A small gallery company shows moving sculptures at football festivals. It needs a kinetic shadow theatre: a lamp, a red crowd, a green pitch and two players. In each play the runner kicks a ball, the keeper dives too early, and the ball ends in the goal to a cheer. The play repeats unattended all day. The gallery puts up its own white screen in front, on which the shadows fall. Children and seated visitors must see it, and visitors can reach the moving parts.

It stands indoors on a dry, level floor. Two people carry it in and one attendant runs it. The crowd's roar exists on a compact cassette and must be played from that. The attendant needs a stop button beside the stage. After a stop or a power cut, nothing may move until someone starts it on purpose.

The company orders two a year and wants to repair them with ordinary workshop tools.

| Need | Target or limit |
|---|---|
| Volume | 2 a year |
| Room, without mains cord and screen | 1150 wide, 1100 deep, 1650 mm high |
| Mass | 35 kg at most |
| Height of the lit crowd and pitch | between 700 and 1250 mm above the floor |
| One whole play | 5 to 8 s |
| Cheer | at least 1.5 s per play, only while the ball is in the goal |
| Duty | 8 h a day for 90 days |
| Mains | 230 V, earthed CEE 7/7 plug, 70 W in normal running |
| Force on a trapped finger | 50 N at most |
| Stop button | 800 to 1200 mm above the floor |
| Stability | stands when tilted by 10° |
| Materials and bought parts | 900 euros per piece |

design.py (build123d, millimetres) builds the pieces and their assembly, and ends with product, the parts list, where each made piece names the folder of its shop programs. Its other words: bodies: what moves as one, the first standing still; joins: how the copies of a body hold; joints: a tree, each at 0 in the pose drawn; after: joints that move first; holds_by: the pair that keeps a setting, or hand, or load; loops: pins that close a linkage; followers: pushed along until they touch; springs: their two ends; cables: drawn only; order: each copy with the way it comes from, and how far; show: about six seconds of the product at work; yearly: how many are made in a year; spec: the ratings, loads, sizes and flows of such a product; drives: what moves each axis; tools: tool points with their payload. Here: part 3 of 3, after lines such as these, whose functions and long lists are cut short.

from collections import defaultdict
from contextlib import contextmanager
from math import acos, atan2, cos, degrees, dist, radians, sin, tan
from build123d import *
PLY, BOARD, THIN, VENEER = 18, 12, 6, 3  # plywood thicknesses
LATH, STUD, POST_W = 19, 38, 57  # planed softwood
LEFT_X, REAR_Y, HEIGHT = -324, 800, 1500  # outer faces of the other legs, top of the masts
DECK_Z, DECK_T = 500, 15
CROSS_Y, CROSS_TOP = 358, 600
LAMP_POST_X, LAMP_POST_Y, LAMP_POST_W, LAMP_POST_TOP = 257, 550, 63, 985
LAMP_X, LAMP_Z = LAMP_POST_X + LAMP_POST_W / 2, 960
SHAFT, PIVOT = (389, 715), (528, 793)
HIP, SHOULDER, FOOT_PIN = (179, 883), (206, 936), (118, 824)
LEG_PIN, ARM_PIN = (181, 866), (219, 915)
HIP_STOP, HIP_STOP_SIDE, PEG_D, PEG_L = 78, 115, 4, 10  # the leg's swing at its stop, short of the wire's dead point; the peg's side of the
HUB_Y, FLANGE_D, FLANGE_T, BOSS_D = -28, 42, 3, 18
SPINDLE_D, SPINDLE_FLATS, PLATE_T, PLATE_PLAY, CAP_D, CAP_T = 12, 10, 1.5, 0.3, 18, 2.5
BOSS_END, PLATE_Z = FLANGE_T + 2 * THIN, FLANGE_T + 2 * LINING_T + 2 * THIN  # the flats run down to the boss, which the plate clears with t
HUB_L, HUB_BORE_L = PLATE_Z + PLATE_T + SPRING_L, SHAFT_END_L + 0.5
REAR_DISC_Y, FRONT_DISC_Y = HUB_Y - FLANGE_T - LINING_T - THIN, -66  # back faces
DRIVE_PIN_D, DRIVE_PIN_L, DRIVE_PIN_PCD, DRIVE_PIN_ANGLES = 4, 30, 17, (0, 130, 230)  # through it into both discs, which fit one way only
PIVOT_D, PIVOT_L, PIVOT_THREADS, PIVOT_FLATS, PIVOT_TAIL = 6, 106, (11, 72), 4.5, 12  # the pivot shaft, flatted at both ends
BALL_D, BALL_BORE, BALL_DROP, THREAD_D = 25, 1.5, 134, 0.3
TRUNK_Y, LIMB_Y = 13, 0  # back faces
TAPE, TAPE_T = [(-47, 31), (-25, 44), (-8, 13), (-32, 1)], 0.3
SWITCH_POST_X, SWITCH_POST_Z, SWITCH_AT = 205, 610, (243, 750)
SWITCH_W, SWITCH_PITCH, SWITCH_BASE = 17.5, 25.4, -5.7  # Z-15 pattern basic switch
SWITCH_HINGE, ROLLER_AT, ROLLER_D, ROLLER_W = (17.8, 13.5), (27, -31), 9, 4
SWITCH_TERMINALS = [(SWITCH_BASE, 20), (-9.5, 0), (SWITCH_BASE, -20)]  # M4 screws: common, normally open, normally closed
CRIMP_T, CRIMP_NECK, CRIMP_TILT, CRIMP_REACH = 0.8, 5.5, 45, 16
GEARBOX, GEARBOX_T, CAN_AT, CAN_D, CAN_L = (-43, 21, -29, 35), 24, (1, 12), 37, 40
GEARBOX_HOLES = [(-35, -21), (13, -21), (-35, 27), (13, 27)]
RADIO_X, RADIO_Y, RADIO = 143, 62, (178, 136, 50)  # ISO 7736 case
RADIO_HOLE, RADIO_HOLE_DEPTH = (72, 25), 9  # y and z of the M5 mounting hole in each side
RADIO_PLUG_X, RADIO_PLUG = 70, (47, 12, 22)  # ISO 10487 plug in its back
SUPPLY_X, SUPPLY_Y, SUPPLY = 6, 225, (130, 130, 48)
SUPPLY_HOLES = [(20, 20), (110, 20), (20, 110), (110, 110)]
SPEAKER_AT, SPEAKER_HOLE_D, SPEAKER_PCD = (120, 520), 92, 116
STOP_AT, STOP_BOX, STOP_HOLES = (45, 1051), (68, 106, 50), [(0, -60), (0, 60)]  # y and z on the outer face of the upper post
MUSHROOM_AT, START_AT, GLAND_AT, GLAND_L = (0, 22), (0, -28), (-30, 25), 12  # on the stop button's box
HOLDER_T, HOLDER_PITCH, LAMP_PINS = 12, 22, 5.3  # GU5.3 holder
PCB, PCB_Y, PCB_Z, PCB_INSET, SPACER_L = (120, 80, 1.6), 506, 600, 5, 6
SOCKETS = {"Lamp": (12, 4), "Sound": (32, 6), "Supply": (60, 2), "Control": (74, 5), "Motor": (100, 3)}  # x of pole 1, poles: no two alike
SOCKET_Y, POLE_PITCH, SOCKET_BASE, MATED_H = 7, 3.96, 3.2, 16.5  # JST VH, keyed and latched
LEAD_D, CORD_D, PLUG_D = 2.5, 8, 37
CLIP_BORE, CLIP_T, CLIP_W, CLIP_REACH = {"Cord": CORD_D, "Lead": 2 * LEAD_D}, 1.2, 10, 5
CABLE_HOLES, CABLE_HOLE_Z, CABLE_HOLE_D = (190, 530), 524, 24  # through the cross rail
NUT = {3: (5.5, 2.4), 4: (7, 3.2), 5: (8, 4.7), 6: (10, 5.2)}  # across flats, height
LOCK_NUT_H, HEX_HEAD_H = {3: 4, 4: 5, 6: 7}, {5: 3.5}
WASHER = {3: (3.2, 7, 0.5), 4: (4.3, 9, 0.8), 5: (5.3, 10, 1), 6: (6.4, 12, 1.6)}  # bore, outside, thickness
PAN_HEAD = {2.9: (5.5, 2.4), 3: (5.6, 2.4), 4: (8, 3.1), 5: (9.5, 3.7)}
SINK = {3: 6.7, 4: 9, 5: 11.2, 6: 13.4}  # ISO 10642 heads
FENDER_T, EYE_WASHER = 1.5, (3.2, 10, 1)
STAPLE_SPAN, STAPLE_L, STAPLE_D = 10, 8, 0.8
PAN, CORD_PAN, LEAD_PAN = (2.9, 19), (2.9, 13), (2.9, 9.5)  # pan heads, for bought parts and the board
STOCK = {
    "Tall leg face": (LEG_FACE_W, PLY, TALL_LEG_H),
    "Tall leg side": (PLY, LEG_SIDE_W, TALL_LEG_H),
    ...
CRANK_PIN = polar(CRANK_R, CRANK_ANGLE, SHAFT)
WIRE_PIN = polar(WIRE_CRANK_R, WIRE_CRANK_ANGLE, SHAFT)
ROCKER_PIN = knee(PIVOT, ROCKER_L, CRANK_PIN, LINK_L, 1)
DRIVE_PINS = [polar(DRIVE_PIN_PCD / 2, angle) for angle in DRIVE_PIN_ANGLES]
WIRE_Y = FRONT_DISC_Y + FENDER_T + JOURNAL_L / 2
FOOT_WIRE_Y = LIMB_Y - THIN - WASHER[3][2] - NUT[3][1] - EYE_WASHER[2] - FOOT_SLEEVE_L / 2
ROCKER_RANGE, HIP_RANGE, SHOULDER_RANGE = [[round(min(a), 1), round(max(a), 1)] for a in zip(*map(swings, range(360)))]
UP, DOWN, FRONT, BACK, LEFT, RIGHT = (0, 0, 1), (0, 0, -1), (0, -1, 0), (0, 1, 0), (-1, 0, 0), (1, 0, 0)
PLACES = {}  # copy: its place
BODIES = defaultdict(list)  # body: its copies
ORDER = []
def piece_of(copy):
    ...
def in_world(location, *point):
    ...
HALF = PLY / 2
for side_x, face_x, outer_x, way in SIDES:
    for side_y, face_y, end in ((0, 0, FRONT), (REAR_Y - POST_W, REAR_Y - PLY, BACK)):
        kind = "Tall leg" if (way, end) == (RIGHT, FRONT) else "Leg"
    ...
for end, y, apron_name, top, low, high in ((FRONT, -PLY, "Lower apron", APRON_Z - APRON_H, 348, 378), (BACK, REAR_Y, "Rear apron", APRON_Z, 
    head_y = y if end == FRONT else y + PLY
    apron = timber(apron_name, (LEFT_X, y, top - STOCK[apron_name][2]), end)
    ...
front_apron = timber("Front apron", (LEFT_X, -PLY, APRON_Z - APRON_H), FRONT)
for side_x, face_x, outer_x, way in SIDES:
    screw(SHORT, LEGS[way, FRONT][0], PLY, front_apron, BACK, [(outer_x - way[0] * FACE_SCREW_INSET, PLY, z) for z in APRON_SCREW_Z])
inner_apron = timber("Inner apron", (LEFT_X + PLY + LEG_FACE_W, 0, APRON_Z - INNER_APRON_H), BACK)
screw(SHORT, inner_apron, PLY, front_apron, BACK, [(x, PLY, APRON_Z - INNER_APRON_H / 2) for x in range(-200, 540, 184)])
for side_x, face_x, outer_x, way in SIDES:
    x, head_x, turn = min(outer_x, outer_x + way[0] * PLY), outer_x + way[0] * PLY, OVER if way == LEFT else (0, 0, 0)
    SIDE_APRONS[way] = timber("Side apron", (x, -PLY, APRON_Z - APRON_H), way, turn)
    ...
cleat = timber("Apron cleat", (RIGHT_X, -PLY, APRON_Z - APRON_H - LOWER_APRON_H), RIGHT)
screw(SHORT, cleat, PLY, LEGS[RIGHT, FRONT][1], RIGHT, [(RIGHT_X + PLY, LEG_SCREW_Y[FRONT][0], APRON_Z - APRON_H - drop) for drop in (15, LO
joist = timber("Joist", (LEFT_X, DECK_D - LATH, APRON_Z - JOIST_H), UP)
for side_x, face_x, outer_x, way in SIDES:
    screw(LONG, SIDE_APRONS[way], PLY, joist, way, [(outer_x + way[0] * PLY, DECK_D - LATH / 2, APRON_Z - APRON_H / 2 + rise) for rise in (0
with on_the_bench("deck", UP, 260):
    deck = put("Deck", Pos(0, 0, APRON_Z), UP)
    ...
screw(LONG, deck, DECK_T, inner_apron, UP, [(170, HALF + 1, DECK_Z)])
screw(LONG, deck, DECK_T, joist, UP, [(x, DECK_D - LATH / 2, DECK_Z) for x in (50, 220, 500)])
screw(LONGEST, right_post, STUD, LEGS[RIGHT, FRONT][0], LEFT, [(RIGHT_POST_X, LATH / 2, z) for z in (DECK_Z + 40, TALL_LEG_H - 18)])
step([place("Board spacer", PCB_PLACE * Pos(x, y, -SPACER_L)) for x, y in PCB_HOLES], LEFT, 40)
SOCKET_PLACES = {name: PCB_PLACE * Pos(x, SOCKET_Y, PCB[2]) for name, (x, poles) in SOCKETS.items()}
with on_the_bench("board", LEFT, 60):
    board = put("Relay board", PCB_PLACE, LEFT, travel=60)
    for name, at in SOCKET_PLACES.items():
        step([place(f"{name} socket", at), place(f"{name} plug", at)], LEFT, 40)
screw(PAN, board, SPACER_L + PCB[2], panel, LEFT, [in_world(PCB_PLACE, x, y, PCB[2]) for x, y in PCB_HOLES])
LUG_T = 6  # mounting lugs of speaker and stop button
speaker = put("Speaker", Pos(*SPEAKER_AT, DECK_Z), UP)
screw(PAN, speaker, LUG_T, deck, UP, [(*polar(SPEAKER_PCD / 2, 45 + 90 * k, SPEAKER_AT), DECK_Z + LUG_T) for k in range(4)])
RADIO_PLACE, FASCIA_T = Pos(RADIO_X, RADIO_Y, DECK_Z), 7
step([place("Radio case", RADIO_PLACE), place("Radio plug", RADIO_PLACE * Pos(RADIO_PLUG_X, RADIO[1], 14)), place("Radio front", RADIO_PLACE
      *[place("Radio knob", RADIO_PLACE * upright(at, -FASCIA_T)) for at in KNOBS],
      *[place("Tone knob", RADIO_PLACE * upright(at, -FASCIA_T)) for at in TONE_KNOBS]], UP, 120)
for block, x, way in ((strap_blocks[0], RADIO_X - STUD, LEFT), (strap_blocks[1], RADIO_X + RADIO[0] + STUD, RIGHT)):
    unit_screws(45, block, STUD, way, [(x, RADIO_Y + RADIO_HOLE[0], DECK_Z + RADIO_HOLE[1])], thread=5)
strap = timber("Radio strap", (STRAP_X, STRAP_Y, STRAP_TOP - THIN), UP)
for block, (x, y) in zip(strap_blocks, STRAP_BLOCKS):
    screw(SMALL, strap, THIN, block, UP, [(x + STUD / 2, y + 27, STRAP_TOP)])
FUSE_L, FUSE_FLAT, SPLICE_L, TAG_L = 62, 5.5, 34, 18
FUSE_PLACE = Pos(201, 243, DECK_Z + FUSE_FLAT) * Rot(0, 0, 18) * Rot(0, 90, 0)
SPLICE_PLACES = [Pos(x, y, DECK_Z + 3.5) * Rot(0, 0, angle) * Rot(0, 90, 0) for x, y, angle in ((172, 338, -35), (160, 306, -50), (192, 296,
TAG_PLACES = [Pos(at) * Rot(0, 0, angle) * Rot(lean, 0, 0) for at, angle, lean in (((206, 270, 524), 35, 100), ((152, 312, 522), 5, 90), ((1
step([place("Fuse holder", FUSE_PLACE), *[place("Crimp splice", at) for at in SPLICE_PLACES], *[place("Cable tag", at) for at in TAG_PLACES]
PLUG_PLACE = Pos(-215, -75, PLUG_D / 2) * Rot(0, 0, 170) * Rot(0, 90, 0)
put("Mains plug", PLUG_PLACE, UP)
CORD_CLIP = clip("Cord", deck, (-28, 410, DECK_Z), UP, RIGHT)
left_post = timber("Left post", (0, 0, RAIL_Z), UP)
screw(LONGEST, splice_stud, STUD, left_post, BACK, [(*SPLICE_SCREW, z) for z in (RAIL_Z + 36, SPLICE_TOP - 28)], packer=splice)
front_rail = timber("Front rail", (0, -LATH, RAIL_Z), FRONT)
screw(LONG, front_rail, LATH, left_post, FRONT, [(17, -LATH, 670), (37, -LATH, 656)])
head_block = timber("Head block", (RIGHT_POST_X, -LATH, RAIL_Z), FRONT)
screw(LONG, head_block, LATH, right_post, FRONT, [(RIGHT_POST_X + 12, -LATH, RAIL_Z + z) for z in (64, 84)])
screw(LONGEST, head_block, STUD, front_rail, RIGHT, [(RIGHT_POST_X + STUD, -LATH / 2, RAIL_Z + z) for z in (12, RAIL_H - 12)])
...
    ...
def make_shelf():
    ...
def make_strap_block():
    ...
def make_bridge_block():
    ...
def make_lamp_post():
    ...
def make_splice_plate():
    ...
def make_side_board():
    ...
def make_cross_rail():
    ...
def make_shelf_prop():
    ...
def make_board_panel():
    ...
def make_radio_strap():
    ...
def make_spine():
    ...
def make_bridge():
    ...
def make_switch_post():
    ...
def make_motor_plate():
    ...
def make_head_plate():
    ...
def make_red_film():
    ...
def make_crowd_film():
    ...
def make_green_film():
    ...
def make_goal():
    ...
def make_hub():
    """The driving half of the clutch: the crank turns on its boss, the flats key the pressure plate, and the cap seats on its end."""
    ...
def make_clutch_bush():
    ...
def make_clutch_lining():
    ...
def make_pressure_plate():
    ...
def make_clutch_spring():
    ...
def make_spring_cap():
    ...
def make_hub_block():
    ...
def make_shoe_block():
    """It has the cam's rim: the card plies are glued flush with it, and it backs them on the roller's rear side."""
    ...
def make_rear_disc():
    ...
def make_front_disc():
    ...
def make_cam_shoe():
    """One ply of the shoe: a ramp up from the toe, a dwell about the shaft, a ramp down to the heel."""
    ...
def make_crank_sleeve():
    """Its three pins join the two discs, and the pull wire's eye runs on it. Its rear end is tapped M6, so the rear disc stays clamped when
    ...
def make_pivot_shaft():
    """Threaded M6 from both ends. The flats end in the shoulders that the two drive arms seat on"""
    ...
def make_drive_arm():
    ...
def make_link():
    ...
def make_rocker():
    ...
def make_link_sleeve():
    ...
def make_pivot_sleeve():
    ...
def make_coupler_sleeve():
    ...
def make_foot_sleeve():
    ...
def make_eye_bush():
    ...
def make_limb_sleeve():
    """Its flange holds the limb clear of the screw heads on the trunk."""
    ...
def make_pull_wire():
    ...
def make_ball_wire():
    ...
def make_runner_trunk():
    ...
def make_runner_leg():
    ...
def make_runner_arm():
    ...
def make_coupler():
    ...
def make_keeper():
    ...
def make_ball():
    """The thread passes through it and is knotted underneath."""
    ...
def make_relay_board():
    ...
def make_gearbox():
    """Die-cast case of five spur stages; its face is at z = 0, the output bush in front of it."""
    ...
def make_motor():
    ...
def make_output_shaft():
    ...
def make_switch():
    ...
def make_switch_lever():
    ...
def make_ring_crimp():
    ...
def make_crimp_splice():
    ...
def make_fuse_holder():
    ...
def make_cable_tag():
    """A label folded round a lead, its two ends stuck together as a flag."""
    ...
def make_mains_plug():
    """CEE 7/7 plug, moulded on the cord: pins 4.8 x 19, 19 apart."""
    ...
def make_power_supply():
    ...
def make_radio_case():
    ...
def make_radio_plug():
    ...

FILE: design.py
def make_radio_front():
    w, h = RADIO[0], RADIO[2]
    with BuildPart() as part:
        with BuildSketch():
            with Locations((w / 2, h / 2)):
                RectangleRounded(w + 8, h, 3)
        extrude(amount=FASCIA_T)
        with BuildSketch(Plane.XY.offset(FASCIA_T)):  # seam of the trim frame
            with Locations((w / 2, h / 2)):
                RectangleRounded(w, h - 4, 2)
                RectangleRounded(w - 2, h - 6, 1, mode=Mode.SUBTRACT)
        extrude(amount=-1.5, mode=Mode.SUBTRACT)
        with BuildSketch(Plane.XY.offset(FASCIA_T)):  # display and cassette door
            with Locations((76, 32)):
                Rectangle(36, 16)
            with Locations((116, 32)):
                Rectangle(38, 12)
        extrude(amount=-1.5, mode=Mode.SUBTRACT)
        with BuildSketch(Plane.XY.offset(FASCIA_T)):  # keys
            with Locations((50, 26), (50, 37), *[(82 + 11 * k, 12) for k in range(5)]):
                RectangleRounded(8, 8, 1)
            with Locations((39, 6), (w - 39, 6), (39, 43), (w - 39, 43)):
                SlotOverall(10, 4)
        extrude(amount=2.5)
    return part.part


def make_radio_knob():
    with BuildPart() as part:
        revolve(half_section((0, 0), (18, 0), (17, 2.5), (13, 2.5), (12, 1), (10.5, 1), (9, 13), (8, 14), (0, 14)), Axis.Z)
    return part.part


def make_tone_knob():
    with BuildPart() as part:
        Cone(4.5, 3.5, 12, align=ON_FLOOR)
    return part.part


def make_speaker():
    """It lies on its face and sounds down through the deck."""
    with BuildPart() as part:
        revolve(half_section((46, 0), (52, 0), (52, LUG_T), (47, LUG_T), (28, 26), (35, 26), (35, 42), (0, 42), (0, 18), (14, 22)), Axis.Z)
        with BuildSketch():
            with PolarLocations(SPEAKER_PCD / 2 - 2, 4, 45):
                SlotOverall(16, 11)
        extrude(amount=LUG_T)
        with PolarLocations(SPEAKER_PCD / 2, 4, 45):
            Hole(1.7)
        with Locations((42, 0, 16)):
            Box(16, 16, 3)  # terminal strip
    return part.part


def make_stop_button():
    w, d, h = STOP_BOX
    with BuildPart() as part:
        with BuildSketch():
            RectangleRounded(w, d, 6)
        extrude(amount=h)
        with BuildSketch():
            SlotOverall(d + 26, 12, rotation=90)
        extrude(amount=LUG_T)
        mushroom = half_section((0, 0), (14, 0), (14, 12), (20, 14), (20, 22), (12, 27), (0, 28))
        revolve(Pos(*MUSHROOM_AT, h) * mushroom, Axis((*MUSHROOM_AT, 0), UP))
        with Locations(Plane(origin=(w / 2, *GLAND_AT), z_dir=RIGHT)):
            Cylinder(8, GLAND_L, align=ON_FLOOR)
        through_holes(STOP_HOLES, 3.4)
    return part.part


def make_start_button():
    with BuildPart() as part:
        revolve(half_section((0, 0), (14, 0), (14, 10), (12, 10), (12, 9), (0, 9)), Axis.Z)
    return part.part


def make_socket(poles):
    """JST VH header, pole 1 at the origin. Its wall keys the plug and takes the latch."""
    span = (poles - 1) * POLE_PITCH
    with BuildPart() as part:
        with Locations((span / 2, -1.4, 0)):
            Box(span + 3.9, 6.8, SOCKET_BASE, align=ON_FLOOR)
        with Locations((span / 2, 2.85, 0)):
            Box(span + 1.5, 1.7, 8.5, align=ON_FLOOR)
        with Locations(*[(k * POLE_PITCH, 0, SOCKET_BASE) for k in range(poles)]):
            Box(1.14, 1.14, 7.7, align=ON_FLOOR)
    return part.part


def make_plug(poles):
    """JST VH housing as it sits on its header, the latch over the header's wall."""
    span = (poles - 1) * POLE_PITCH
    with BuildPart() as part:
        with Locations((span / 2, -1.4, SOCKET_BASE)):
            Box(span + 3.9, 6.6, MATED_H - SOCKET_BASE, align=ON_FLOOR)
        with BuildSketch(Plane.YZ.offset(span / 2)):
            Polygon((1.9, 9), (3.8, 9), (3.8, 4), (5.2, 4), (5.2, 15), (3.8, 15), (3.8, 11), (1.9, 11), align=None)
        extrude(amount=2.5, both=True)
        with Locations(*[(k * POLE_PITCH, 0, SOCKET_BASE) for k in range(poles)]):
            Box(1.2, 1.2, 8.5, align=ON_FLOOR, mode=Mode.SUBTRACT)
    return part.part


def make_lamp_holder():
    with BuildPart() as part:
        Cylinder(15, LUG_T, align=ON_FLOOR)
        Cylinder(7.5, HOLDER_T, align=ON_FLOOR)
        through_holes([(-HOLDER_PITCH / 2, 0), (HOLDER_PITCH / 2, 0)], 3.2)
        with Locations((-LAMP_PINS / 2, 0, HOLDER_T), (LAMP_PINS / 2, 0, HOLDER_T)):
            Hole(0.75, 8)
    return part.part


def make_lamp():
    """MR16 reflector lamp with its capsule and GU5.3 pins."""
    with BuildPart() as part:
        with BuildSketch(Plane.XZ):
            with BuildLine():
                Polyline((8, 12), (6, 0), (0, 0), (0, 30), (3, 28), (4, 15), (7, 15))
                RadiusArc((7, 15), (22.5, 38), -36)
                Polyline((22.5, 38), (25, 38), (25, 36))
                RadiusArc((25, 36), (8, 12), 38)
            make_face()
        revolve(axis=Axis.Z)
        with Locations((-LAMP_PINS / 2, 0, -6), (LAMP_PINS / 2, 0, -6)):
            Cylinder(0.75, 6, align=ON_FLOOR)
    return part.part


def make_lamp_glass():
    with BuildPart() as part:
        with Locations((0, 0, 38)):
            Cylinder(24, 1.5, align=ON_FLOOR)
    return part.part


def make_clip(bore):
    radius = bore / 2 + CLIP_T
    with BuildPart() as part:
        with BuildSketch(Plane.XZ):
            Rectangle(radius + 2 * CLIP_REACH, 2 * CLIP_T, align=Align.MIN)
            with Locations((0, radius)):
                Circle(radius)
                Circle(bore / 2, mode=Mode.SUBTRACT)
        extrude(amount=CLIP_W / 2, both=True)
        through_holes([(radius + CLIP_REACH, 0)], 3.2)
    return part.part


def make_tape_patch():
    with BuildPart() as part:
        with BuildSketch():
            Polygon(*TAPE, align=None)
        extrude(amount=TAPE_T, dir=UP)
    return part.part


# ================================================================ fasteners
def cross_recess(d, top):
    with Locations(Pos(0, 0, top), Pos(0, 0, top) * Rot(0, 0, 90)):
        Box(d, d / 5, d * 0.6, mode=Mode.SUBTRACT)


def hexagon(flats, z0, z1):
    """A chamfered hexagon, for nuts and bolt heads."""
    corner, edge = flats / 2 / cos(radians(30)), flats / 16
    with BuildPart() as part:
        with BuildSketch(Plane.XY.offset(z0)):
            RegularPolygon(corner, 6)
        extrude(amount=z1 - z0)
        revolve(half_section((0, z0), (flats / 2 - 0.1, z0), (corner + 0.1, z0 + edge), (corner + 0.1, z1 - edge), (flats / 2 - 0.1, z1), (0, z1)), Axis.Z, mode=Mode.INTERSECT)
    return part.part


def thread_end(d, length):
    return (d / 2, d / 10 - length), (0.4 * d, -length), (0, -length)


def make_wood_screw(d, length):
    with BuildPart() as part:
        revolve(half_section((0, 0), (d, 0), (d / 2, -d / 2), (d / 2, 1.2 * d - length), (0.15, -length), (0, -length)), Axis.Z)
        cross_recess(d, 0)
    return part.part


def make_pan_screw(d, length, pointed=False):
    across, high = PAN_HEAD[d]
    tip = ((d / 2, 0.8 * d - length), (0.3, -length), (0, -length)) if pointed else thread_end(d, length)
    with BuildPart() as part:
        revolve(half_section((0, high), (0.3 * across, high), (across / 2, 0.45 * high), (across / 2, 0), (d / 2, 0), *tip), Axis.Z)
        cross_recess(d, high)
    return part.part


def make_countersunk_screw(d, length):
    with BuildPart() as part:
        revolve(half_section((0, 0), (SINK[d] / 2, 0), (d / 2, (d - SINK[d]) / 2), *thread_end(d, length)), Axis.Z)
        with BuildSketch():
            RegularPolygon(0.36 * d, 6)
        extrude(amount=-0.45 * d, mode=Mode.SUBTRACT)
    return part.part


def make_hex_bolt(d, length):
    head = hexagon(NUT[d][0], 0, HEX_HEAD_H[d])
    with BuildPart() as part:
        add(head)
        revolve(half_section((0, 0), (d / 2, 0), *thread_end(d, length)), Axis.Z)
    return part.part


def make_rod(d, length):
    with BuildPart() as part:
        revolve(half_section((0, 0), (d / 2, 0), *thread_end(d, length)), Axis.Z)
    return part.part


def make_dowel_pin(d, length):
    with BuildPart() as part:
        Cylinder(d / 2, length, align=ON_FLOOR)
        chamfer(part.edges().filter_by(GeomType.CIRCLE), d / 10)
    return part.part


def make_set_screw(d, length):
    with BuildPart() as part:
        revolve(half_section((0, 0), (d / 2, 0), *thread_end(d, length)), Axis.Z)
        with BuildSketch():
            RegularPolygon(0.29 * d, 6)
        extrude(amount=-d / 2, mode=Mode.SUBTRACT)
    return part.part


def make_nut(d, lock=False):
    flats, high = NUT[d]
    blank = hexagon(flats, 0, high)
    with BuildPart() as part:
        add(blank)
        if lock:
            with Locations((0, 0, high)):
                Cone(0.47 * flats, 0.4 * flats, LOCK_NUT_H[d] - high, align=ON_FLOOR)
        Hole(d / 2)
    return part.part


def make_washer(bore, outside, thickness):
    with BuildPart() as part:
        Cylinder(outside / 2, thickness, align=ON_FLOOR)
        Hole(bore / 2)
    return part.part


def make_staple():
    with BuildPart() as part:
        Box(STAPLE_SPAN + 1, 1, 0.6, align=ON_FLOOR)
        with Locations((-STAPLE_SPAN / 2, 0, -STAPLE_L), (STAPLE_SPAN / 2, 0, -STAPLE_L)):
            Cylinder(STAPLE_D / 2, STAPLE_L, align=ON_FLOOR)
    return part.part


def copies(piece, shape):
    return [location * shape for copy, location in PLACES.items() if piece_of(copy) == piece]


if __name__ == "__main__":
    assembly = Compound(children=[
        PLACES["Tall leg face-1"] * make_tall_leg_face(),  # Tall leg face-1
        PLACES["Tall leg side-1"] * make_tall_leg_side(),  # Tall leg side-1
        *copies("Leg face", make_leg_face()),  # Leg face
        *copies("Leg side", make_leg_side()),  # Leg side
        PLACES["Front apron-1"] * make_front_apron(),  # Front apron-1
        PLACES["Lower apron-1"] * make_lower_apron(),  # Lower apron-1
        *copies("Stretcher", make_stretcher()),  # Stretcher
        PLACES["Rear apron-1"] * make_rear_apron(),  # Rear apron-1
        PLACES["Inner apron-1"] * make_inner_apron(),  # Inner apron-1
        *copies("Side apron", make_side_apron()),  # Side apron
        PLACES["Apron cleat-1"] * make_apron_cleat(),  # Apron cleat-1
        *copies("Side stretcher", make_side_stretcher()),  # Side stretcher
        PLACES["Joist-1"] * make_joist(),  # Joist-1
        PLACES["Deck-1"] * make_deck(),  # Deck-1
        PLACES["Left block-1"] * make_left_block(),  # Left block-1
        PLACES["Right post-1"] * make_right_post(),  # Right post-1
        *copies("Side block", make_side_block()),  # Side block
        *copies("Strap block", make_strap_block()),  # Strap block
        PLACES["Cross rail-1"] * make_cross_rail(),  # Cross rail-1
        PLACES["Shelf prop-1"] * make_shelf_prop(),  # Shelf prop-1
        PLACES["Shelf-1"] * make_shelf(),  # Shelf-1
        PLACES["Board panel-1"] * make_board_panel(),  # Board panel-1
        PLACES["Lamp post-1"] * make_lamp_post(),  # Lamp post-1
        PLACES["Power supply-1"] * make_power_supply(),  # Power supply-1
        PLACES["Relay board-1"] * make_relay_board(),  # Relay board-1
        PLACES["Speaker-1"] * make_speaker(),  # Speaker-1
        PLACES["Stop button-1"] * make_stop_button(),  # Stop button-1
        PLACES["Start button-1"] * make_start_button(),  # Start button-1
        PLACES["Lamp socket-1"] * make_socket(SOCKETS["Lamp"][1]),  # Lamp socket-1
        PLACES["Lamp plug-1"] * make_plug(SOCKETS["Lamp"][1]),  # Lamp plug-1
        PLACES["Sound socket-1"] * make_socket(SOCKETS["Sound"][1]),  # Sound socket-1
        PLACES["Sound plug-1"] * make_plug(SOCKETS["Sound"][1]),  # Sound plug-1
        PLACES["Supply socket-1"] * make_socket(SOCKETS["Supply"][1]),  # Supply socket-1
        PLACES["Supply plug-1"] * make_plug(SOCKETS["Supply"][1]),  # Supply plug-1
        PLACES["Control socket-1"] * make_socket(SOCKETS["Control"][1]),  # Control socket-1
        PLACES["Control plug-1"] * make_plug(SOCKETS["Control"][1]),  # Control plug-1
        PLACES["Motor socket-1"] * make_socket(SOCKETS["Motor"][1]),  # Motor socket-1
        PLACES["Motor plug-1"] * make_plug(SOCKETS["Motor"][1]),  # Motor plug-1
        PLACES["Radio case-1"] * make_radio_case(),  # Radio case-1
        PLACES["Radio plug-1"] * make_radio_plug(),  # Radio plug-1
        PLACES["Radio front-1"] * make_radio_front(),  # Radio front-1
        *copies("Radio knob", make_radio_knob()),  # Radio knob
        *copies("Tone knob", make_tone_knob()),  # Tone knob
        PLACES["Radio strap-1"] * make_radio_strap(),  # Radio strap-1
        PLACES["Fuse holder-1"] * make_fuse_holder(),  # Fuse holder-1
        *copies("Crimp splice", make_crimp_splice()),  # Crimp splice
        *copies("Cable tag", make_cable_tag()),  # Cable tag
        PLACES["Mains plug-1"] * make_mains_plug(),  # Mains plug-1
        PLACES["Left post-1"] * make_left_post(),  # Left post-1
        PLACES["Splice plate-1"] * make_splice_plate(),  # Splice plate-1
        PLACES["Splice stud-1"] * make_splice_stud(),  # Splice stud-1
        PLACES["Front rail-1"] * make_front_rail(),  # Front rail-1
        PLACES["Head block-1"] * make_head_block(),  # Head block-1
        PLACES["Splice block-1"] * make_splice_block(),  # Splice block-1
        PLACES["Upper post-1"] * make_upper_post(),  # Upper post-1
        PLACES["Bridge block-1"] * make_bridge_block(),  # Bridge block-1
        PLACES["Spine-1"] * make_spine(),  # Spine-1
        PLACES["Bridge-1"] * make_bridge(),  # Bridge-1
        PLACES["Lamp holder-1"] * make_lamp_holder(),  # Lamp holder-1
        PLACES["Lamp-1"] * make_lamp(),  # Lamp-1
        PLACES["Lamp glass-1"] * make_lamp_glass(),  # Lamp glass-1
        PLACES["Side board-1"] * make_side_board(),  # Side board-1
        PLACES["Left upright-1"] * make_left_upright(),  # Left upright-1
        PLACES["Brace post-1"] * make_brace_post(),  # Brace post-1
        PLACES["Top lath-1"] * make_top_lath(),  # Top lath-1
        PLACES["Divider-1"] * make_divider(),  # Divider-1
        PLACES["Right upright-1"] * make_right_upright(),  # Right upright-1
        PLACES["Goal-1"] * make_goal(),  # Goal-1
        PLACES["Red film-1"] * make_red_film(),  # Red film-1
        PLACES["Crowd film-1"] * make_crowd_film(),  # Crowd film-1
        PLACES["Green film-1"] * make_green_film(),  # Green film-1
        PLACES["Side brace-1"] * make_side_brace(),  # Side brace-1
        PLACES["Top rail-1"] * make_top_rail(),  # Top rail-1
        *copies("Mast", make_mast()),  # Mast
        PLACES["Head tie-1"] * make_head_tie(),  # Head tie-1
        PLACES["Side rail-1"] * make_side_rail(),  # Side rail-1
        PLACES["Motor plate-1"] * make_motor_plate(),  # Motor plate-1
        PLACES["Gearbox-1"] * make_gearbox(),  # Gearbox-1
        PLACES["Motor-1"] * make_motor(),  # Motor-1
        PLACES["Output shaft-1"] * make_output_shaft(),  # Output shaft-1
        PLACES["Hub-1"] * make_hub(),  # Hub-1
        PLACES["Clutch bush-1"] * make_clutch_bush(),  # Clutch bush-1
        *copies("Clutch lining", make_clutch_lining()),  # Clutch lining
        PLACES["Pressure plate-1"] * make_pressure_plate(),  # Pressure plate-1
        PLACES["Clutch spring-1"] * make_clutch_spring(),  # Clutch spring-1
        PLACES["Spring cap-1"] * make_spring_cap(),  # Spring cap-1
        PLACES["Rear disc-1"] * make_rear_disc(),  # Rear disc-1
        PLACES["Hub block-1"] * make_hub_block(),  # Hub block-1
        PLACES["Shoe block-1"] * make_shoe_block(),  # Shoe block-1
        *copies("Cam shoe", make_cam_shoe()),  # Cam shoe
        PLACES["Crank sleeve-1"] * make_crank_sleeve(),  # Crank sleeve-1
        PLACES["Runner trunk-1"] * make_runner_trunk(),  # Runner trunk-1
        *copies("Limb sleeve", make_limb_sleeve()),  # Limb sleeve
        PLACES["Runner leg-1"] * make_runner_leg(),  # Runner leg-1
        *copies("Coupler sleeve", make_coupler_sleeve()),  # Coupler sleeve
        PLACES["Foot sleeve-1"] * make_foot_sleeve(),  # Foot sleeve-1
        PLACES["Runner arm-1"] * make_runner_arm(),  # Runner arm-1
        PLACES["Coupler-1"] * make_coupler(),  # Coupler-1
        PLACES["Switch post-1"] * make_switch_post(),  # Switch post-1
        PLACES["Switch-1"] * make_switch(),  # Switch-1

        PLACES["Switch lever-1"] * make_switch_lever(),  # Switch lever-1
        *copies("Ring crimp", make_ring_crimp()),  # Ring crimp
        PLACES["Pull wire-1"] * make_pull_wire(),  # Pull wire-1
        PLACES["Front disc-1"] * make_front_disc(),  # Front disc-1
        *copies("Link sleeve", make_link_sleeve()),  # Link sleeve
        PLACES["Pivot shaft-1"] * make_pivot_shaft(),  # Pivot shaft-1
        *copies("Drive arm", make_drive_arm()),  # Drive arm
        PLACES["Keeper-1"] * make_keeper(),  # Keeper-1
        PLACES["Tape patch-1"] * make_tape_patch(),  # Tape patch-1
        PLACES["Pivot sleeve-1"] * make_pivot_sleeve(),  # Pivot sleeve-1
        PLACES["Head plate-1"] * make_head_plate(),  # Head plate-1
        PLACES["Rocker-1"] * make_rocker(),  # Rocker-1
        PLACES["Ball wire-1"] * make_ball_wire(),  # Ball wire-1
        *copies("Eye bush", make_eye_bush()),  # Eye bush
        PLACES["Ball-1"] * make_ball(),  # Ball-1
        PLACES["Link-1"] * make_link(),  # Link-1
        *copies("Board spacer", make_washer(3.2, 7, SPACER_L)),  # Board spacer
        *copies("Countersunk screw M4x16", make_countersunk_screw(4, 16)),  # Countersunk screw M4x16
        *copies("Countersunk screw M4x20", make_countersunk_screw(4, 20)),  # Countersunk screw M4x20
        *copies("Countersunk screw M5x30", make_countersunk_screw(5, 30)),  # Countersunk screw M5x30
        PLACES["Countersunk screw M6x40-1"] * make_countersunk_screw(6, 40),  # Countersunk screw M6x40-1
        *copies("Countersunk screw M6x45", make_countersunk_screw(6, 45)),  # Countersunk screw M6x45
        *copies("Crank washer", make_washer(25, 35, FENDER_T)),  # Crank washer
        PLACES["Hex bolt M5x30-1"] * make_hex_bolt(5, 30),  # Hex bolt M5x30-1
        PLACES["Dowel pin 4x10-1"] * make_dowel_pin(PEG_D, PEG_L),  # Dowel pin 4x10-1
        *copies("Dowel pin 4x30", make_dowel_pin(DRIVE_PIN_D, DRIVE_PIN_L)),  # Dowel pin 4x30
        *copies("Countersunk screw M3x12", make_countersunk_screw(3, 12)),  # Countersunk screw M3x12
        *copies("Eye washer", make_washer(*EYE_WASHER)),  # Eye washer
        *copies("Link washer", make_washer(6.4, 35, FENDER_T)),  # Link washer
        *copies("Lock nut M3", make_nut(3, lock=True)),  # Lock nut M3
        *copies("Lock nut M4", make_nut(4, lock=True)),  # Lock nut M4
        *copies("Lock nut M6", make_nut(6, lock=True)),  # Lock nut M6
        *copies("Nut M3", make_nut(3)),  # Nut M3
        *copies("Nut M4", make_nut(4)),  # Nut M4
        *copies("Nut M5", make_nut(5)),  # Nut M5
        *copies("Nut M6", make_nut(6)),  # Nut M6
        *copies("Pan screw 2.9x19", make_pan_screw(2.9, 19, pointed=True)),  # Pan screw 2.9x19
        *copies("Pan screw M3x20", make_pan_screw(3, 20)),  # Pan screw M3x20
        *copies("Rod M4x100", make_rod(4, 100)),  # Rod M4x100
        *copies("Pan screw M4x40", make_pan_screw(4, 40)),  # Pan screw M4x40
        *copies("Pan screw M5x30", make_pan_screw(5, 30)),  # Pan screw M5x30
        PLACES["Rocker washer-1"] * make_washer(6.4, 30, FENDER_T),  # Rocker washer-1
        PLACES["Set screw M4x6-1"] * make_set_screw(4, 6),  # Set screw M4x6-1
        *copies("Staple", make_staple()),  # Staple
        *copies("Switch washer", make_washer(4.3, 15, FENDER_T)),  # Switch washer
        *copies("Cord clip", make_clip(CLIP_BORE["Cord"])),  # Cord clip
        *copies("Lead clip", make_clip(CLIP_BORE["Lead"])),  # Lead clip
        *copies("Pan screw 2.9x9.5", make_pan_screw(2.9, 9.5, pointed=True)),  # Pan screw 2.9x9.5
        *copies("Pan screw 2.9x13", make_pan_screw(2.9, 13, pointed=True)),  # Pan screw 2.9x13
        *copies("Countersunk screw M3x20", make_countersunk_screw(3, 20)),  # Countersunk screw M3x20
        *copies("Countersunk screw M5x45", make_countersunk_screw(5, 45)),  # Countersunk screw M5x45
        *copies("Wood screw 4x70", make_wood_screw(4, 70)),  # Wood screw 4x70
        *copies("Terminal screw M4x6", make_pan_screw(4, 6)),  # Terminal screw M4x6
        *copies("Washer M3", make_washer(*WASHER[3])),  # Washer M3
        *copies("Washer M4", make_washer(*WASHER[4])),  # Washer M4
        *copies("Washer M5", make_washer(*WASHER[5])),  # Washer M5
        *copies("Washer M6", make_washer(*WASHER[6])),  # Washer M6
        *copies("Wood screw 3.5x20", make_wood_screw(3.5, 20)),  # Wood screw 3.5x20
        *copies("Wood screw 3.5x25", make_wood_screw(3.5, 25)),  # Wood screw 3.5x25
        *copies("Wood screw 4x30", make_wood_screw(4, 30)),  # Wood screw 4x30
        *copies("Wood screw 4x45", make_wood_screw(4, 45)),  # Wood screw 4x45
    ])


# ================================================================ wiring
def lead(colour, *points, d=LEAD_D):
    """A fixed lead through these points; a point may be given as (point, direction)."""
    spots = [Vector(p[0] if len(p) == 2 else p) for p in points]
    through = []
    for k, given in enumerate(points):
        come, go = spots[k] - spots[max(k - 1, 0)], spots[min(k + 1, len(spots) - 1)] - spots[k]
        way = Vector(given[1]) if len(given) == 2 else sum((v.normalized() for v in (come, go) if v.length), Vector())
        through.append(["frame", [round(v, 2) for v in spots[k]], [round(v, 3) for v in way.normalized()]])
    return {"d": d, "finish": f"{colour} plastic", "through": through}


def mouth(location, z, sense=1):
    """An end of a round part whose axis is its Z, and the way along it."""
    return in_world(location, 0, 0, z), (in_world(location, 0, 0, 1) - location.position) * sense


def into_plug(name, pole):
    """The end of a lead, in a pole of its plug on the relay board."""
    return in_world(SOCKET_PLACES[name], (pole - 1) * POLE_PITCH, 0, MATED_H), RIGHT


def to_board(name, pole, from_x=460):
    """The last points of a lead: along the deck, up and into its plug."""
    end, way = into_plug(name, pole)
    rise = [((end.X - 22, end.Y, 565), UP), (end, way)]
    return [((from_x, end.Y, LAID), RIGHT), *rise] if from_x else rise


def through_rail(way, dx, dz):
    """Through a hole of the cross rail, rearward."""
    return [((CABLE_HOLES[way] + dx, y, CABLE_HOLE_Z + dz), BACK) for y in (CROSS_Y - 3, CROSS_Y + PLY + 3)]


def through_tag(tag):
    return [mouth(TAG_PLACES[tag], z) for z in (0, TAG_L)]


def through_clip(bore, way, side=0):
    """Through a clip along `way`; leads lie side by side in it."""
    middle = in_world(bore, side * LEAD_D / 2, 0, 0)
    return [(middle + Vector(way) * reach, way) for reach in (-CLIP_W / 2, CLIP_W / 2)]


def crimp_mouth(terminal):
    return mouth(CRIMP_PLACES[terminal] * Pos(0, CRIMP_NECK, CRIMP_T / 2 + 0.3) * Rot(CRIMP_TILT - 90, 0, 0), CRIMP_REACH - 5)


LAID = DECK_Z + 2  # a lead that lies on the deck
RADIO_BACK, SUPPLY_SIDE = RADIO_Y + RADIO[1] + RADIO_PLUG[1], SUPPLY_X + SUPPLY[0] + 2
MOTOR_BACK, MOTOR_Z = -LATH + GEARBOX_T + CAN_L + 5, SHAFT[1] + CAN_AT[1]
SPEAKER_TAG = SPEAKER_AT[0] + 50
GLAND = in_world(STOP_PLACE, STOP_BOX[0] / 2 + GLAND_L, *GLAND_AT)

# Rails: 230 V, 0.5 A by the white three-core cord to the closed supply, which has its own switch, fuse and earthed case.
#        12 V from the supply, which limits at 8.5 A, in AWG 16 leads. Each circuit comes to the board by a keyed 10 A plug with its own number of poles.
# Radio: 12 V, 3 A at most, straight from the supply through the 5 A in-line fuse, to both plus pins of its ISO 10487 plug (A4 permanent, A7 switched); A8 is ground.
# Relay board: 12 V, 2.1 A (3.3 A with the motor stalled), through two crimp splices to J3. Fuse F2, 3.15 A slow, comes before all else on it.
#   Lamp: 1.7 A, at J1; its leads are silicone-covered.
#   Gearmotor: 0.3 A rated, less while the clutch slips, 1.5 A if its gears seize; fuse F1 0.5 A slow, which that blows within 10 s, the stop button's
#     break contact on J4, relay K2, then J5. It has no brake or encoder.
#   Start button: make contact on J4, across that of K2, which then holds itself. After a stop or a power cut only this button starts the motor.
#   Cam switch: break contact on J4; as it opens, timer U1 pulls in relay K1 for two seconds, while the ball lies in the goal. A stop resets it.
#   Speaker: the radio's output comes in at J2, passes the contact of K1 and leaves by the same plug.
CABLES = [
    lead("white", ((SUPPLY_X - 12, 290, 524), LEFT), ((-48, 330, 524), BACK), *through_clip(CORD_CLIP, BACK), ((-52, 462, 510), (-1, 0.6, -0.2)), ((-84, 476, 460), DOWN),
         (-20, 470, 200), ((150, 400, 5), (1, -1, 0)), (305, 174, 5), (334, 126, 5), (375, 68, 5), (449, 79, 5), (476, 125, 5), (462, 200, 5), (500, 262, 5),
         (548, 225, 5), (510, 168, 8), (463, 128, 14), (465, 84, 13), (532, 25, 5), (584, -19, 5), (653, -59, 5), (718, -102, 5), (800, -134, 5),
         (850, -195, 5), (770, -255, 5), (500, -195, 5), (150, -135, 5), (-60, -102, 9), mouth(PLUG_PLACE, 0), d=CORD_D),
    lead("red", ((SUPPLY_X - 6, 255, 530), LEFT), ((-16, 262, 545), UP), ((20, 300, 560), RIGHT), ((125, 310, 556), RIGHT), (175, 295, 538), *through_tag(0),
         ((228, 236, 520), FRONT), ((200, 214, 514), LEFT), ((172, 226, 508), BACK), mouth(FUSE_PLACE, 0)),
    lead("red", mouth(FUSE_PLACE, FUSE_L), ((278, 250, 516), (0.3, -1, 0.4)), ((254, RADIO_BACK, 520), FRONT)),
    lead("red", mouth(FUSE_PLACE * Pos(-LEAD_D, 0, 0), FUSE_L), ((278, 250, 521), (0.3, -1, 0.5)), ((254, RADIO_BACK, 530), FRONT)),
    lead("black", ((SUPPLY_SIDE, 326, 516), RIGHT), *through_tag(1), (160, 262, 526), ((200, 232, 530), RIGHT), ((220, RADIO_BACK, 530), FRONT)),
    lead("yellow", ((SUPPLY_SIDE, 343, 516), RIGHT), *through_tag(2), ((163, 345, 559), RIGHT), ((176, 347, 546), DOWN), ((160, 347, 518), DOWN), mouth(SPLICE_PLACES[0], 0)),
    lead("yellow", mouth(SPLICE_PLACES[0], SPLICE_L), ((218, 320, 520), (0, 0.6, 1)), *through_rail(0, 5, 4), ((260, 440, LAID), RIGHT), *to_board("Supply", 1)),
    lead("black", ((SUPPLY_SIDE, 333, 513), RIGHT), mouth(SPLICE_PLACES[1], 0)),
    lead("black", mouth(SPLICE_PLACES[1], SPLICE_L), ((205, 270, 512), RIGHT), ((222, 300, 526), BACK), *through_rail(0, 5, -3), ((260, 434, LAID), RIGHT), *to_board("Supply", 2)),
    lead("grey", ((232, RADIO_BACK, 530), BACK), ((232, 240, 524), BACK), mouth(SPLICE_PLACES[2], SPLICE_L, -1)),
    lead("grey", mouth(SPLICE_PLACES[2], 0, -1), ((180, 325, 520), BACK), *through_rail(0, -5, -3), ((250, 450, LAID), RIGHT), *to_board("Sound", 6)),
    lead("black", ((242, RADIO_BACK, 530), BACK), (225, 280, 538), *through_rail(0, -4, 5), ((245, 456, LAID), RIGHT), *to_board("Sound", 5)),
    *[lead(colour, ((SPEAKER_TAG, SPEAKER_AT[1] + side, 516), RIGHT), ((290, 472 + side, LAID), RIGHT), *to_board("Sound", pole))
      for colour, side, pole in (("grey", 3, 1), ("black", -3, 2))],
    lead("red", ((SHAFT[0] + CAN_AT[0] + 11, MOTOR_BACK, MOTOR_Z), BACK), ((402, 88, 690), DOWN), (402, 120, 635), (415, 185, 608), (480, 258, 568), ((535, 300, 540), BACK),
         *through_rail(1, 4, 0), *to_board("Motor", 1, None)),
    lead("grey", ((SHAFT[0] + CAN_AT[0] - 11, MOTOR_BACK, MOTOR_Z), BACK), ((372, 90, 690), DOWN), (385, 160, 622), (455, 240, 590), (530, 262, 560), ((540, 315, 535), BACK),
         *through_rail(1, -4, 0), *to_board("Motor", 3, None)),
    lead("grey", crimp_mouth(0), ((216, -29, 789), (-0.4, 1, -0.2)), ((220, -11, 768), (0.3, 0, -1)), *through_clip(SWITCH_CLIP, DOWN, -1), ((232, 10, 706), BACK), (244, 90, 700),
         *through_clip(SPINE_CLIP, BACK, 1), ((256, 385, 608), BACK), ((330, 424, LAID), RIGHT), *to_board("Control", 2)),
    lead("red", crimp_mouth(2), ((214, -40, 766), UP), ((210, -26, 781), BACK), ((214, -13, 766), (0.3, 0, -1)), *through_clip(SWITCH_CLIP, DOWN, 1), ((228, 10, 702), BACK), (240, 90, 696),
         *through_clip(SPINE_CLIP, BACK, -1), ((252, 385, 605), BACK), ((330, 429, LAID), RIGHT), *to_board("Control", 1)),
    *[lead(colour, ((LAMP_X + side, LAMP_POST_Y, LAMP_Z), BACK), ((LAMP_X + side, LAMP_POST_Y + LATH + 2, LAMP_Z), BACK), ((LAMP_X + side, 584, 942), DOWN),
           *[point for bore in LAMP_CLIPS for point in through_clip(bore, DOWN, side / 2)], ((350, 580 + side, LAID + 3), (1, -0.3, 0)), ((400 + 3 * side, 530, LAID), (1, -1.5, 0)), *to_board("Lamp", pole))
      for colour, side, pole in (("yellow", 2, 1), ("black", -2, 4))],
    *[lead(colour, (GLAND + Vector(side * LEAD_D, 0, 0), BACK), (612 + side * LEAD_D, 180, 1010),
           *[point for bore in MAST_CLIPS for point in through_clip(bore, DOWN, 2 * side)], (600, 310 + 3 * side, 715), (520, 365 + 3 * side, 670),
           ((505, into_plug("Control", pole)[0].Y, 632), DOWN), into_plug("Control", pole))
      for colour, side, pole in (("red", 1, 3), ("black", 0, 4), ("grey", -1, 5))],
]
BALL_THREAD = {"d": THREAD_D, "finish": "black twine",
               "through": [["rocker", list(KNOT_AT), DOWN], ["ball", list(BALL_AT + Vector(DOWN) * BALL_D / 2), DOWN]]}


# ================================================================ the product
def made(material, finish, *names):
    return {name: {"folder": name.lower().replace(" ", "_"), "material": material, "finish": finish} for name in names}


def bought(what, finish, material, grams, **more):
    return {"bought": what, "finish": finish, "material": material, "grams": grams, **more}


def tapped(d, pitch, mouths, way, depth):
    return [{"male": False, "d": d, "pitch": pitch, "from": list(m), "to": list(Vector(m) + Vector(way) * depth)} for m in mouths]


def hinge(name, on, moves, point, y, swing=None):
    return {"name": name, "type": "hinge", "on": on, "moves": moves, "at": [point[0], y, point[1]], "axis": FRONT, **({"range": swing} if swing else {})}


def loop(first, second, point, y):
    return {"between": [first, second], "at": [point[0], y, point[1]], "axis": FRONT}


SOFTWOOD = ["Joist", "Head tie", "Spine", "Left block", "Left post", "Splice stud", "Right post", "Upper post", "Splice block", "Top rail", "Front rail", "Head block", "Side block", "Side brace", "Brace post",
            "Left upright", "Right upright", "Top lath", "Divider", "Shelf", "Strap block", "Bridge block", "Lamp post"]
THIN_PLYWOOD = ["Splice plate", "Radio strap", "Motor plate", "Hub block", "Shoe block", "Rear disc", "Front disc", "Link", "Rocker", "Head plate",
                "Runner trunk", "Runner leg", "Runner arm", "Coupler", "Keeper"]
STANDARDS = {"Wood screw": "WOOD", "Pan screw": "ISO7045", "Terminal screw": "ISO7045", "Countersunk screw": "ISO10642", "Hex bolt": "ISO4017",
             "Set screw": "ISO4026", "Dowel pin": "ISO2338", "Rod": "ROD", "Nut": "ISO4032", "Lock nut": "ISO10511", "Washer": "ISO7089"}
FASTENERS = {f"{kind} {size}": {"bought": f"{STANDARDS[kind]} {size}", "finish": "blackened steel" if kind == "Wood screw" else "zinc steel"}
             for kind, _, size in (piece_of(copy).rpartition(" ") for copy in PLACES) if kind in STANDARDS}
GEARMOTOR = "DC gear motor 12 V 3 W with suppression capacitors, 500:1, 10 rpm, 0.8 N m, shaft 8 stepped to 6"
MICROSWITCH = "roller lever microswitch 15 A 250 V, Z-15 pattern"
LAMP = "halogen reflector lamp MR16 12 V 20 W, 60 deg, with cover glass"
BUTTONS = "control box with latching emergency stop (break contact 10 A) and start button (make contact 10 A)"
CAR_RADIO = "car radio cassette player with auto-reverse, 12 V 2 x 7 W"

product = {
    "name": "Kinetic football shadow theatre",
    "yearly": 2,
    "pieces": {
        **made("plywood", "plywood", "Deck", *[name for name in STOCK if name not in SOFTWOOD + THIN_PLYWOOD]),
        **made("pine", "pine", *SOFTWOOD),
        **made("plywood", "beech", *THIN_PLYWOOD),
        **made("PET", "#3a1216 plastic", "Crowd film"),
        **made("PET", "#a83214 plastic", "Red film"),
        **made("PET", "#0c6a28 plastic", "Green film"),
        **made("card", "#a88462 card", "Goal", "Cam shoe"),
        **made("aluminium 6061-T6", "aluminium", "Hub"),
        **made("cork", "cork", "Clutch lining"),
        **made("brass C360", "brass", "Crank sleeve", "Link sleeve", "Pivot sleeve", "Limb sleeve", "Coupler sleeve", "Foot sleeve", "Eye bush", "Clutch bush"),
        **made("spring steel", "steel", "Pull wire", "Ball wire", "Clutch spring"),
        **made("mild steel S235", "steel", "Drive arm", "Pressure plate", "Spring cap"),
        "Pivot shaft": {"folder": "pivot_shaft", "material": "alloy steel 42CrMo4", "finish": "steel",
                        "threads": [{"male": True, "d": PIVOT_D, "pitch": 1, "from": [0, 0, a], "to": [0, 0, b]} for a, b in ((0, PIVOT_THREADS[0]), (PIVOT_L, PIVOT_L - PIVOT_THREADS[1]))]},
        **made("FR4", "green", "Relay board"),
        "Gearbox": bought(GEARMOTOR, "grey paint", "zinc", 240, threads=tapped(4, 0.7, [(x, y, 0) for x, y in GEARBOX_HOLES], DOWN, 13)),
        "Motor": bought(GEARMOTOR, "black paint", "steel", 200),
        "Output shaft": bought(GEARMOTOR, "steel", "steel", 10),
        "Switch": bought(MICROSWITCH, "black plastic", "bakelite", 28, threads=tapped(4, 0.7, [(x, y, SWITCH_W / 2) for x, y in SWITCH_TERMINALS], RIGHT, 7)),
        "Switch lever": bought(MICROSWITCH, "stainless steel", "stainless steel", 6),
        "Power supply": bought("enclosed power supply 230 V to 12 V 100 W, earthed, with switch, fuse and cord, at least 88% efficient", "#8d969c paint", "steel", 700,
                               threads=tapped(4, 0.7, [(x, y, 0) for x, y in SUPPLY_HOLES], UP, 10)),
        "Radio case": bought(CAR_RADIO, "zinc steel", "steel", 750, threads=[*tapped(5, 0.8, [(0, *RADIO_HOLE)], RIGHT, RADIO_HOLE_DEPTH),
                                                                              *tapped(5, 0.8, [(RADIO[0], *RADIO_HOLE)], LEFT, RADIO_HOLE_DEPTH)]),
        "Radio plug": bought(CAR_RADIO, "black plastic", "PA6", 12),
        "Radio front": bought(CAR_RADIO, "#4a433c plastic", "ABS", 50),
        "Radio knob": bought(CAR_RADIO, "#b0a89c plastic", "ABS", 5),
        "Tone knob": bought(CAR_RADIO, "#b0a89c plastic", "ABS", 1),
        "Speaker": bought("loudspeaker 100 mm 4 ohm 15 W", "black paint", "steel", 300),
        "Stop button": bought(BUTTONS, "red plastic", "PC", 170),
        "Start button": bought(BUTTONS, "green plastic", "PC", 20),
        **{f"{name} {half}": bought(f"JST VH connector {poles}-pole 10 A, keyed, with latch", "white plastic", "PA6", poles / 2)
           for name, (x, poles) in SOCKETS.items() for half in ("socket", "plug")},
        "Lamp holder": bought("ceramic lamp holder GU5.3 12 V 50 W with spring clip contacts", "#d8d4cc paint", "ceramic", 12),
        "Lamp": bought(LAMP, "chrome", "glass", 22),
        "Lamp glass": bought(LAMP, "clear", "glass", 7),
        "Fuse holder": bought("in-line fuse holder with 5 A fuse", "black plastic", "PA6", 9),
        "Crimp splice": bought("insulated crimp splice 1.5 mm2", "#6f8fb0 plastic", "copper", 2),  # crimps are copper in a PVC sleeve
        "Ring crimp": bought("insulated ring terminal M4 1.5 mm2", "#1c5fb0 plastic", "copper", 1),
        "Cable tag": bought("self-adhesive cable label", "white plastic", "PVC", 0.2),
        "Mains plug": bought("moulded mains plug CEE 7/7 16 A 250 V with earth", "white plastic", "PVC", 45),
        "Tape patch": bought("cloth tape", "#85827e plastic", "fabric", 0.3),
        "Ball": bought("drilled cork ball 25", "cork", "cork", 2),
        "Board spacer": bought("nylon spacer 3.2 x 7 x 6", "white plastic", "PA6", 0.2),
        "Staple": bought("staple 11 x 8", "zinc steel", "steel", 0.1),
        "Switch washer": bought("fender washer 4.3 x 15 x 1.5", "zinc steel", "steel", 2),
        "Eye washer": bought("fender washer 3.2 x 10 x 1", "zinc steel", "steel", 0.6),
        "Cord clip": bought("nylon P-clip 8", "white plastic", "PA6", 1),
        "Lead clip": bought("nylon P-clip 5", "white plastic", "PA6", 0.5),
        "Link washer": bought("fender washer 6.4 x 35 x 1.5", "zinc steel", "steel", 11),
        "Rocker washer": bought("fender washer 6.4 x 30 x 1.5", "zinc steel", "steel", 8),
        "Crank washer": bought("shim washer 25 x 35 x 1.5", "zinc steel", "steel", 5.5),
        **FASTENERS,  # the M4 rods are class 8.8, which their name leaves out
        **{f"Countersunk screw M6x{length}": {"bought": f"ISO10642 M6x{length} full thread", "finish": "zinc steel"} for length in (40, 45)},  # nuts sit close under their heads
        **{f"Pan screw {d}x{length}": {"bought": f"TAPPING {d}x{length}"} for d, length in (PAN, CORD_PAN, LEAD_PAN)},
    },
    "bodies": dict(BODIES),

    # The clutch keeps the motor's peak from the linkage: with the rocker held, the three pins in the crank sleeve pass under 1 N m.
    # Bolts through the thin plywood are drawn to about 400 N only, then locked by a second nut or a nylon insert.
    # The set screw, the screws in spring cap and gearbox, and the wire pin with its nut take thread lock, which no join names
    "joins": [["Cam shoe-1", "Shoe block-1", "glue"], ["Cam shoe-2", "Cam shoe-1", "glue"], ["Cam shoe-3", "Cam shoe-2", "glue"],
              ["Hub block-1", "Rear disc-1", "glue"], ["Clutch bush-1", "Rear disc-1", "glue"], ["Clutch bush-1", "Hub block-1", "glue"],
              ["Clutch lining-1", "Hub block-1", "glue"], ["Clutch lining-2", "Rear disc-1", "glue"],
              ["Tape patch-1", "Keeper-1", "glue"], ["Lamp-1", "Lamp holder-1", "clamp"], ["Fuse holder-1", "Deck-1", "rests"],
              ["Divider-1", "Left upright-1", "glue"], ["Divider-1", "Right upright-1", "glue"], ["Dowel pin 4x10-1", "Runner trunk-1", "press"],
              *[[f"Dowel pin 4x30-{k + 1}", "Crank sleeve-1", "press"] for k in range(len(DRIVE_PINS))],
              *[[f"{name} socket-1", "Relay board-1", "solder"] for name in SOCKETS]],
    "joints": [
        {**hinge("crank", "frame", "hub", SHAFT, -LATH), "after": {"clutch": 0}},  # the clutch stands unless something holds the linkage
        {**hinge("clutch", "hub", "crank", SHAFT, REAR_DISC_Y), "holds_by": ["Pressure plate-1", "Clutch lining-2"]},
        hinge("link pin", "crank", "link", CRANK_PIN, LINK_Y - THIN / 2),
        hinge("rocker", "frame", "rocker", PIVOT, -HALF, ROCKER_RANGE),
        # The ball rests on the knot at the thread's end, and can be lifted off it.
        {"name": "thread", "type": "cord", "on": "rocker", "moves": "ball", "at": list(KNOT_AT), "axis": DOWN, "range": [-BALL_DROP / 4, 0]},
        hinge("wire pin", "crank", "wire", WIRE_PIN, WIRE_Y),
        hinge("hip", "frame", "leg", HIP, LIMB_Y - THIN / 2, HIP_RANGE),
        hinge("coupler pin", "leg", "coupler", LEG_PIN, COUPLER_Y - VENEER / 2),
        hinge("shoulder", "frame", "arm", SHOULDER, LIMB_Y - THIN / 2, SHOULDER_RANGE),
        # The roller rests 31.5 from the switch's screws, trips at 30.2, is pressed to 27 by the shoe and bottoms at 26.
        # A lever may rest up to 5 further out, which the shoe's ramp still picks up
        hinge("switch lever", "frame", "lever", (SWITCH_AT[0] + SWITCH_HINGE[0], SWITCH_AT[1] + SWITCH_HINGE[1]), SWITCH_Y - SWITCH_W / 2, [-7, 0]),
    ],
    "loops": [
        loop("link", "rocker", ROCKER_PIN, LINK_Y - THIN / 2),
        loop("wire", "leg", FOOT_PIN, FOOT_WIRE_Y),
        loop("coupler", "arm", ARM_PIN, COUPLER_Y - VENEER / 2),
    ],
    "followers": [{"joint": "switch lever", "between": ["Switch lever-1", "Cam shoe-1"], "toward": 1}],
    "springs": [{"copy": "Clutch spring-1", "from": ["hub", [SHAFT[0], HUB_Y - PLATE_Z - PLATE_T, SHAFT[1]]], "to": ["hub", [SHAFT[0], HUB_Y - HUB_L, SHAFT[1]]]}],
    "drives": [{"joint": "crank", "by": ["Gearbox-1", "Output shaft-1"], "rated": 0.8, "peak": 2.4, "speed": 60, "brake": False}],
    "tools": [{"on": "Ball-1", "at": list(BALL_AT), "payload_kg": 0.01}],
    "cables": [*CABLES, BALL_THREAD],
    # The plug comes on the supply's cord; fuse holder, splices, tags and the board's plugs come on the leads, which go in last and have the clips closed over them
    "order": ORDER,
    "show": [{"light": True, "seconds": 0.5}, {"move": {"crank": 360, "clutch": 0}, "seconds": 6, "steady": True}],
    "spec": {"size": [1020, 970, HEIGHT], "grams": 25000, "volts": 230, "watts": 70},
}
